**Hand-over after the customer visit: push-along wooden race car**

The customer runs gift and toy shops and wants a wooden race car that a small child pushes along the floor and lets coast. Parents also keep it on a shelf. It should look like a classic single-seater: rounded black body, silver wheels standing clear of it, a driver's helmet and a small clear windscreen. They expect 3,000 a year. It sells as a mid-priced gift, so cost matters, but look and feel come first.

What they need:

- **Packing:** fits a box of 200 x 100 x 75 mm inside. At most 300 g.
- **Grip:** a small hand holds the body between the front and rear wheels. Body no wider than 40 mm there, with at least 55 mm free between the wheels.
- **Rolling:** starts on a hard level floor with a push of 0.3 N or less. Clears a 12 mm rug edge. Quiet, and leaves no scratches on parquet.
- **Looks:** no screw heads or other fasteners in view, and no metal on the outer faces of the wheels.
- **Pull:** anything a child can grip withstands 90 N in any direction (EN 71-1). Nothing that fits the 31.7 mm small-parts cylinder may come off.
- **Press:** 133 N down on the bonnet without damage, for a child leaning on it.
- **Drop:** 0.91 m onto a hard floor, with no loose small parts and no sharp edges afterwards.
- **Fingers:** any gap beside a moving part either stays below 5 mm or lets a 12 mm rod through, in every position.
- **Surroundings:** indoors, from dry heated winters to humid summers. It will be chewed.

Nothing else has to fit the car. Materials, processes and suppliers are ours to choose.

# The design

Three demands pull against each other here. The wheels must stand clear of the body, nothing may show that holds them on, and each must survive 90 N in any direction. I start there.

**Wheels with nothing showing**

The usual toy wheel spins on a fixed peg, and the peg needs a head outside the wheel to keep it on. That head would be in view, so the peg is out. Instead I fix two wheels to one axle and let the axle turn in a cross bore through the body. Each wheel has a blind bore, so its outer face stays closed and no steel can poke out. The price is that both wheels of a pair turn together, so the car skids round corners.

Open wheels leave a gap beside the body. Tucking the discs within 5 mm of the flank would satisfy the finger rule and narrow the car, but would lose the single-seater look. So the gap has to pass a 12 mm rod at its worst. A hub 12 mm long puts the disc 14.5 mm from the flank. The wheel set slides 0.9 mm either way, leaving 13.6 mm, and an axle cocked in its bore takes about 0.4 mm more at the rim. That leaves about 13 mm. Overall width is 89 mm.

The worst load on the axle is 90 N pulling at a slant on the wheel's outer edge, 33.4 mm from the axle's centre at the flank with the set slid out. On a 6 mm axle that gives 90 x 33.4 / 21.2 = 142 MPa, which hard-drawn C45 wire carries easily. Zinc plating keeps rust off.

A dry press fit in wood loosens as the seasons change, so I glue. The wheel bore is 6.2 mm by 18 mm deep. A fine straight knurl, 6.25 mm over its crests, centres the axle and keys the epoxy against twist. Two ring grooves near each end key it against pull. The joint has about 340 mm² (π x 6 x 18), so even at a cautious 2 MPa it holds over 600 N straight out. The slanted pull also levers the axle against the hub's wood, which could split; that sum is still to be done. Beyond the bore, 6 mm of wood remains.

**Rolling easily and quietly**

The tyres measure 46 mm over the rubber and the bores lie 9 mm above the body's underside, which gives 14 mm under the body. The body settles 0.3 mm onto its axles, so 13.7 mm is the true figure.

A large wheel on a thin axle also keeps friction low. The body and what it carries weigh about 1.35 N. With a friction coefficient of 0.3, the bores cost 1.35 x 0.3 x 3/23 = 0.05 N of push. The tyres add something, but 0.3 N looks comfortable. I need no ball bearings. The bores are 6.6 mm, so lacquer and seasonal movement can't grip a 6 mm axle, and the knurl can still pass.

Bare lacquered rims would be noisy and wear through, so each wheel gets rubber. A special tyre needs a mould; a stock 34 x 4 mm EPDM O-ring doesn't. Stretched 11% into a groove 38.4 mm across its floor, it stands 1.25 mm proud of the rim. Its tension is only about 6 N (11% of 5 MPa on 11.3 mm²), so a child could peel it off. I bond it all round with cyanoacrylate and sink the middle of the cord 0.65 mm below the rim, where a nail can't get under it. A 10 mm grip loads about 73 mm² of bond, or 145 N at 2 MPa. That is a thin margin, and it assumes an even pull, whereas rubber peels from one end. The peel force has to be measured before release; if it falls short of 90 N, the groove must hide more of the cord.

**The body**

Solid beech makes the body about 130 g. Four wheels add 55 g, the axles 34 g and the rest about 15 g, some 235 g in all. Hollowing would add work for nothing.

The body is 36 mm wide. A wheelbase of 112 mm leaves 66 mm between the tyres for the hand. The nose reaches 2.5 mm ahead of the front tyres, so it meets the wall first. Four tangent arcs draw the crown from the nose to a low tail, with 12 mm shoulders. The flanks and underside stay flat, which lets a router hold the blank. The underside's edge is rounded 1 mm, so the tail doesn't end in a feather edge.

Across the grain, beech moves roughly 1.7% over a year, or 0.6 mm on this width. The wheel sets have 1.8 mm of total side play, so they won't bind. That play comes from the axle's 77 mm length bottoming in both wheels; nobody has to set it with a gauge. Stock M6 nylon washers keep the hubs off the lacquer.

**The driver and the windscreen**

The head is a 25 mm beech ball in a round notch. Glue in a shallow cup alone won't do. A side pull at the top of the ball makes 90 x 25 = 2,250 N·mm, and on a seat about 20 x 11 mm that means roughly 10 MPa of tension in the joint. A stock 8 x 30 mm fluted beech dowel, half in the head and half in the body, takes it at 45 MPa, about half of what beech bears in bending. The cup, 1.2 mm deep, seats the ball and hides the dowel.

For the windscreen, acrylic is clear and cheap but breaks into shards. Polycarbonate bends. I cut it from 2.5 mm sheet, because 3,000 a year hardly repays a mould. It stands 11 mm above the bonnet, and 90 N at its top edge gives 90 x 11 / 28 = 35 MPa where it leaves the slot, against a yield near 60. The slot sets its lean, and a tongue in a mortise centres it. Since I don't rely on glue sticking to polycarbonate, the tongue has two 3 mm holes that fill with clear flexible epoxy. Each key must shear at both faces: 28 mm² at 5 MPa holds 140 N.

**Making and assembling it**

The router cuts the body's outline, notch and both axle bores, then the body is sanded and lacquered. The cup, dowel hole, slot and mortise come last, so they are bare wood for the glue. Screen and dowel both lean back 25°, so one angled fixture serves. Wheels and heads are turned from beech rod. Each wheel's bore and tyre groove are cut in one chucking, so the tyre runs true. Axles are cut from wire, with grooves and knurl rolled. The windscreen is routed, tumbled to take the burr off its rim, and polished.

Assembly starts with the tyres on the wheels. One wheel is glued to each axle, a washer follows, the axle passes through the body, and the second washer and wheel close the set. Then come dowel, head and windscreen.

**Check against the brief**

- **Box:** met, 178 x 89 x 64 mm.
- **Mass:** met, about 235 g.
- **Grip:** met, 36 mm wide with 66 mm between tyres.
- **Rug edge:** met, 13.7 mm under the body and 13 mm under the hubs, against 12 mm.
- **Push:** to be tested; I expect about 0.1 N.
- **Quiet, no scratches:** to be tested; only rubber touches the floor.
- **Nothing showing:** met for fasteners and for the wheels' outer faces; the washers' edges and a sliver of axle can be glimpsed between hub and body.
- **90 N pull, small parts:** to be tested. The sums hold for the head, the screen and a wheel pulled straight off, but not yet for a levered wheel or a peeling tyre. All depend on glue, and the tyre bond and the screen's keys have the least in hand.
- **133 N press:** met by calculation for the axles; the wheels and tyres are to be tested. Directly over one axle, each wheel takes 66.5 N at 21.4 mm from the flank, or 67 MPa in the steel.
- **0.91 m drop:** to be tested. I would watch the wooden rims beside the tyre grooves and the screen's thin edge, which also needs a sharp-edge check after tumbling.
- **Finger gaps:** met, about 13 mm at the discs and under 4 mm at the hubs.
- **Seasons and chewing:** the clearances allow for the wood's movement; the toy-grade lacquer and glues are to be tested.
- **Cost:** not costed.

design.py (build123d, millimetres) builds the pieces and their assembly, and ends with product, the parts list, where each made piece names the folder of its shop programs. Its other words: bodies: what moves as one, the first standing still; joins: how the copies of a body hold; joints: a tree, each at 0 in the pose drawn; rolls: how it runs on the floor; order: each copy with the way it comes from, and how far; show: about six seconds of the product at work; along: threaded on before the wire is fixed; carries: the load of its use; yearly: how many are made in a year; spec: the ratings, loads, sizes and flows of such a product.

FILE: design.py
"""Push-along wooden race car. The nose points to +x; x = 0 is the rear axle."""
from build123d import *


# Body; heights count from its underside
BODY_W = 36
NOSE_X = 137.5
NOSE_H = 11.5  # upright part of the nose
CROWN = [(22, 63), (76, 23.5), (285, 17), (105, 37)]  # radius and turn of each arc, nose to tail
SHOULDER_R = 12
EDGE_R = 1  # round the underside and the cockpit
COCKPIT_AT = (12.5, 40.5)  # x and height of the axis of the notch
COCKPIT_R = 15
CUP_DEPTH = 1.2  # the head's seat in the floor of the notch
WHEELBASE = 112
AXLE_H = 9
BEARING_D = 6.6

# Windscreen
LEAN = 25  # backward, of the screen and of the driver's dowel
SCREEN_AT = (37.5, 30)  # x and height of the middle of the slot's floor
SCREEN_T = 2.5  # extruded sheet, 2.3 to 2.7
SCREEN_W = 33  # reaches both ends of the slot
SCREEN_APEX = 19.5  # where the sides would meet
SCREEN_SIDE_R = 30
SCREEN_TOP_R = 10
SCREEN_CORNER_R = 0.5
TONGUE_W, TONGUE_L = 16, 6  # centres the screen in its mortise
KEY_D = 3  # two holes and two notches in the tongue, which the epoxy fills
KEY_PITCH, KEY_DROP = 6, 2.5  # of the holes, apart and below the foot
SLOT_W = SCREEN_T + 0.3  # takes the sheet and a film of clear epoxy
MORTISE_L, MORTISE_DEPTH = TONGUE_W + 2, TONGUE_L + 0.5  # over its round ends, and below the slot

# Driver
HEAD_D = 25
DOWEL_D, DOWEL_L = 8, 30  # fluted dowel DIN 68150, driven into holes of its own size
DOWEL_HOLE_DEPTH = 15.5  # in the head and in the body

# Wheel sets
WHEEL_D = 43.5
WHEEL_T = 12
WHEEL_EDGE_R = 4
TYRE_D = 46  # as fitted
RING_BORE, CORD_D = 34, 4  # the tyre is a metric O-ring
FITTED_CORD_D = 3.8  # stretched by 11%, which leaves 0.1 for glue at each wall of the groove
HUB_D, HUB_L, HUB_R = 20, 12, 2  # keeps a finger's room of 13 or more between disc and flank
HUB_BORE_D, HUB_BORE_DEPTH = 6.2, 18  # the knurl's crests centre in it, and epoxy fills the rest
HUB_CHAMFER = 0.5
AXLE_D, AXLE_L, AXLE_CHAMFER = 6, 77, 0.5
KNURL_L = 14  # at each end: straight, DIN 82 RAA 0.5, 6.25 over the crests, which pass the washer
LOCK_D, LOCK_W, LOCKS_AT = 5.2, 1.5, (4, 8)  # ring grooves that key the epoxy, so far from each end
WASHER_BORE, WASHER_D, WASHER_T = 6.4, 12, 1.6  # nylon washer M6

AXLES_X = (0, WHEELBASE)
AXLE_Z = TYRE_D / 2
CLEARANCE = AXLE_Z - AXLE_H
HUB_Y = AXLE_L / 2 - HUB_BORE_DEPTH  # the axle bottoms in both wheels, which sets the side play
WHEEL_MID = HUB_L + WHEEL_T / 2
GROOVE_D = TYRE_D - 2 * FITTED_CORD_D  # the cord's middle lies below the rim, so that no nail gets under it
KEY_HOLES = [(side * KEY_PITCH / 2, -KEY_DROP) for side in (-1, 1)]
LOCKS_Z = [side * (AXLE_L / 2 - at) for side in (-1, 1) for at in LOCKS_AT]


def leaning(x, height):
    """A place on the body's middle plane whose z leans back toward the tail."""
    return Location((x, 0, height), (0, -LEAN, 0))


SLOT = leaning(*SCREEN_AT)
SEAT = leaning(*COCKPIT_AT) * Pos(0, 0, -COCKPIT_R - CUP_DEPTH)  # the bottom of the cup


def crown_line():
    """The body's side outline, from the foot of the nose over the bonnet and out past the tail."""
    with BuildLine() as crown:
        last = Line((NOSE_X, 0), (NOSE_X, NOSE_H))
        for radius, turn in CROWN:
            last = JernArc(last @ 1, last % 1, radius, turn)
    return crown.line


def make_body():
    with BuildPart() as body:
        with BuildSketch(Plane.XZ):
            with BuildLine():
                add(crown := crown_line())
                Line(crown @ 1, crown @ 0)
            make_face()
        extrude(amount=BODY_W / 2, both=True)
        underside = body.faces().sort_by(Axis.Z)[0]
        shoulders = body.edges().filter_by(Axis.Y, reverse=True) - underside.edges()
        fillet(shoulders, SHOULDER_R)
        split(bisect_by=Plane.XY)
        fillet(body.faces().sort_by(Axis.Z)[0].edges(), EDGE_R)
        # Cockpit: a round notch right across the crown
        with BuildSketch(Plane.XZ), Locations(COCKPIT_AT):
            Circle(COCKPIT_R)
        extrude(amount=BODY_W, both=True, mode=Mode.SUBTRACT)
        notch = body.faces().filter_by(GeomType.CYLINDER).sort_by_distance(SEAT.position)[0]
        fillet(notch.edges(), EDGE_R)
        # Windscreen slot, and the mortise in its floor
        with BuildSketch(Plane(SLOT)):
            Rectangle(SLOT_W, BODY_W)
        extrude(amount=SHOULDER_R, mode=Mode.SUBTRACT)
        with BuildSketch(Plane(SLOT)):
            SlotOverall(MORTISE_L, SLOT_W, rotation=90)
        extrude(amount=-MORTISE_DEPTH, mode=Mode.SUBTRACT)
        # Cup for the head, dowel hole and axle bores
        with Locations(SEAT):
            Sphere(HEAD_D / 2, align=(Align.CENTER, Align.CENTER, Align.MIN), mode=Mode.SUBTRACT)
            Hole(DOWEL_D / 2, DOWEL_HOLE_DEPTH)
        with Locations(Plane.XZ), Locations([(x, AXLE_H) for x in AXLES_X]):
            Hole(BEARING_D / 2)
    return body.part


def make_wheel():
    """Along z, from the end of the hub to the outer face."""
    with BuildPart() as wheel:
        with BuildSketch(Plane.XZ) as section:
            with Locations((0, WHEEL_MID)):
                Rectangle(WHEEL_D / 2, WHEEL_T, align=(Align.MIN, Align.CENTER))
            fillet(section.vertices().group_by(Axis.X)[-1], WHEEL_EDGE_R)
            Rectangle(HUB_D / 2, HUB_L, align=Align.MIN)
            fillet(section.vertices().sort_by_distance((HUB_D / 2, HUB_L))[0], HUB_R)
            with Locations((WHEEL_D / 2, WHEEL_MID)):
                SlotOverall(WHEEL_D - GROOVE_D, CORD_D, mode=Mode.SUBTRACT)
        revolve(axis=Axis.Z)
        with Locations(Plane.XY.rotated((180, 0, 0))):
            Hole(HUB_BORE_D / 2, HUB_BORE_DEPTH)
        chamfer(wheel.edges().group_by(Axis.Z)[0], HUB_CHAMFER)
    return wheel.part


def make_tyre():
    """As it lies stretched in its groove."""
    with BuildPart() as tyre:
        Torus((TYRE_D - FITTED_CORD_D) / 2, FITTED_CORD_D / 2)
    return tyre.part


def make_axle():
    # The knurled ends are drawn plain
    with BuildPart() as axle:
        Cylinder(AXLE_D / 2, AXLE_L)
        chamfer(axle.edges().filter_by(GeomType.CIRCLE), AXLE_CHAMFER)
        with BuildSketch(Plane.XZ), Locations([(AXLE_D / 2, z) for z in LOCKS_Z]):
            Rectangle(AXLE_D - LOCK_D, LOCK_W)
        revolve(axis=Axis.Z, mode=Mode.SUBTRACT)
    return axle.part


def make_head():
    """The driver's helmet: a ball that stands on z = 0, drilled from below."""
    with BuildPart() as head:
        Sphere(HEAD_D / 2, align=(Align.CENTER, Align.CENTER, Align.MIN))
        Hole(DOWEL_D / 2, DOWEL_HOLE_DEPTH)
    return head.part


def make_windscreen():
    """A rounded arch that stands on the x axis, with its tongue below."""
    # The edges, which are tumbled round and polished, are drawn square
    with BuildPart() as screen:
        with BuildSketch() as arch:
            with BuildLine():
                RadiusArc((-SCREEN_W / 2, 0), (0, SCREEN_APEX), SCREEN_SIDE_R)
                mirror(about=Plane.YZ)
                Line((-SCREEN_W / 2, 0), (SCREEN_W / 2, 0))
            make_face()
            fillet(arch.vertices().sort_by(Axis.Y)[-1], SCREEN_TOP_R)
            fillet(arch.vertices().group_by(Axis.Y)[0], SCREEN_CORNER_R)
            Rectangle(TONGUE_W, TONGUE_L, align=(Align.CENTER, Align.MAX))
            fillet(arch.vertices().group_by(Axis.Y)[0], SCREEN_CORNER_R)
            # The notches also clear the cutter's radius from the tongue's root
            with Locations([(side * TONGUE_W / 2, -KEY_D / 2) for side in (-1, 1)]):
                Circle(KEY_D / 2, mode=Mode.SUBTRACT)
            with Locations(KEY_HOLES):
                Circle(KEY_D / 2, mode=Mode.SUBTRACT)
        extrude(amount=SCREEN_T / 2, both=True)
    return screen.part


def make_dowel():
    # The flutes are left off
    with BuildPart() as dowel:
        Cylinder(DOWEL_D / 2, DOWEL_L)
        chamfer(dowel.edges().filter_by(GeomType.CIRCLE), DOWEL_D / 10)
    return dowel.part


def make_washer():
    with BuildPart() as washer:
        with BuildSketch():
            Circle(WASHER_D / 2)
            Circle(WASHER_BORE / 2, mode=Mode.SUBTRACT)
        extrude(amount=WASHER_T)
    return washer.part


if __name__ == "__main__":
    wheel, tyre, axle, washer = make_wheel(), make_tyre(), make_axle(), make_washer()
    chassis = Pos(0, 0, CLEARANCE)
    # The middle of each axle, with z pointing out to the right and to the left wheel
    ends = [Location((x, 0, AXLE_Z), (turn, 0, 0)) for x in AXLES_X for turn in (90, -90)]
    assembly = Compound(children=[
        chassis * make_body(),  # Body-1
        chassis * SEAT * make_head(),  # Head-1
        chassis * SEAT * make_dowel(),  # Dowel-1
        chassis * SLOT * Plane.YZ.location * make_windscreen(),  # Windscreen-1
        *[end * axle for end in ends[::2]],  # Axle
        *[end * Pos(0, 0, BODY_W / 2) * washer for end in ends],  # Washer
        *[end * Pos(0, 0, HUB_Y) * wheel for end in ends],  # Wheel
        *[end * Pos(0, 0, HUB_Y + WHEEL_MID) * tyre for end in ends],  # Tyre
    ])

RIGHT, LEFT = [0, -1, 0], [0, 1, 0]
UP_LEANING = Plane(SLOT).z_dir
PULL_TEST = 90  # newtons on whatever a child can grip, EN 71-1
WHEEL_SETS = [("rear", 1, 1, 2), ("front", 2, 3, 4)]  # numbers of the axle and of its right and left wheel


def wheel_set_steps(name, axle, right, left):
    """One wheel is glued on at the bench, the other after the axle has passed through the body."""
    # Each tyre is stretched over its rim rather than slid on
    return [
        {"group": f"{name} right", "steps": [
            {"put": [f"Wheel-{right}"]},
            {"put": [f"Tyre-{right}"], "from": RIGHT, "travel": WHEEL_T},
            {"put": [f"Axle-{axle}"], "from": LEFT, "travel": HUB_BORE_DEPTH + 5},
            {"put": [f"Washer-{right}"], "from": LEFT, "travel": AXLE_L}]},
        {"put": [f"@{name} right"], "from": RIGHT, "travel": AXLE_L},
        {"put": [f"Washer-{left}"], "from": LEFT, "travel": HUB_BORE_DEPTH + 5},
        {"group": f"{name} left", "steps": [
            {"put": [f"Wheel-{left}"]},
            {"put": [f"Tyre-{left}"], "from": LEFT, "travel": WHEEL_T}]},
        {"put": [f"@{name} left"], "from": LEFT, "travel": HUB_BORE_DEPTH + 5}]


product = {
    "name": "Wooden toy race car",
    "yearly": 3000,
    "pieces": {
        "Body": {"folder": "body", "material": "beech", "finish": "gloss black paint"},
        "Head": {"folder": "head", "material": "beech", "finish": "#c3c6cb paint"},
        "Wheel": {"folder": "wheel", "material": "beech", "finish": "#c3c6cb paint"},
        "Tyre": {"bought": f"O-ring {RING_BORE} x {CORD_D}, 70 Shore A",
                 "material": "rubber EPDM", "finish": "black rubber"},
        "Axle": {"folder": "axle", "material": "steel C45", "finish": "zinc steel"},  # hard drawn
        "Windscreen": {"folder": "windscreen", "material": "PC", "finish": "clear"},
        "Dowel": {"bought": f"fluted beech dowel {DOWEL_D} x {DOWEL_L}", "material": "beech", "finish": "beech"},
        "Washer": {"bought": "NYLON M6"},
    },
    "bodies": {
        # The washers float on their axles, but count with the body
        "body": ["Body-1", "Head-1", "Dowel-1", "Windscreen-1"],
        **{f"{name} wheels": [f"Axle-{axle}", *(f"{piece}-{n}" for piece in ("Wheel", "Tyre") for n in sides)]
           for name, axle, *sides in WHEEL_SETS},
    },
    "joins": [
        ["Dowel-1", "Body-1", "glue"],
        ["Head-1", "Dowel-1", "glue"],
        ["Windscreen-1", "Body-1", "glue"],  # clear flexible epoxy, keyed through the tongue
        # Epoxy in the bare bore, keyed by the knurl against twist and by the ring grooves against pull
        *([f"Wheel-{n}", f"Axle-{axle}", "glue"] for _, axle, *sides in WHEEL_SETS for n in sides),
        # Rubber-grade cyanoacrylate, all round the bare groove
        *([f"Tyre-{n}", f"Wheel-{n}", "glue"] for _, _, *sides in WHEEL_SETS for n in sides),
    ],
    "joints": [
        # Each wheel set also slides 0.9 either way, until hub, washer and flank meet
        {"name": f"{name} axle", "type": "hinge", "on": "body", "moves": f"{name} wheels",
         "at": [x, 0, AXLE_Z], "axis": LEFT}
        for (name, *_), x in zip(WHEEL_SETS, AXLES_X)
    ],
    "rolls": {"along": [1, 0, 0], "wheels": [["rear axle", "Tyre-1"], ["front axle", "Tyre-3"]]},
    "order": [
        {"put": ["Body-1"]},
        *(step for wheel_set in WHEEL_SETS for step in wheel_set_steps(*wheel_set)),
        *({"put": [copy], "from": UP_LEANING, "travel": DOWEL_L} for copy in ("Dowel-1", "Head-1", "Windscreen-1")),
    ],
    "show": [
        {"move": {"roll": 200}, "seconds": 2.5},
        {"move": {"roll": -60}, "seconds": 2.5},
        {"move": {"roll": 0}, "seconds": 1},
    ],
    "carries": [{"on": ["Body-1"], "newtons": 133}],  # a child leans on it
    "spec": {
        "use": "toy",
        "drop_mm": 910,
        "size": [178, 89, 64],
        "loads": [
            {"on": copy, "newtons": PULL_TEST, "way": way}
            for copy, along, across in (("Head-1", UP_LEANING, LEFT),
                                        ("Windscreen-1", UP_LEANING, -Plane(SLOT).x_dir),
                                        ("Wheel-1", RIGHT, [0, 0, 1]),
                                        ("Tyre-1", RIGHT, [0, 0, 1]))
            for way in (along, across)
        ],
    },
}
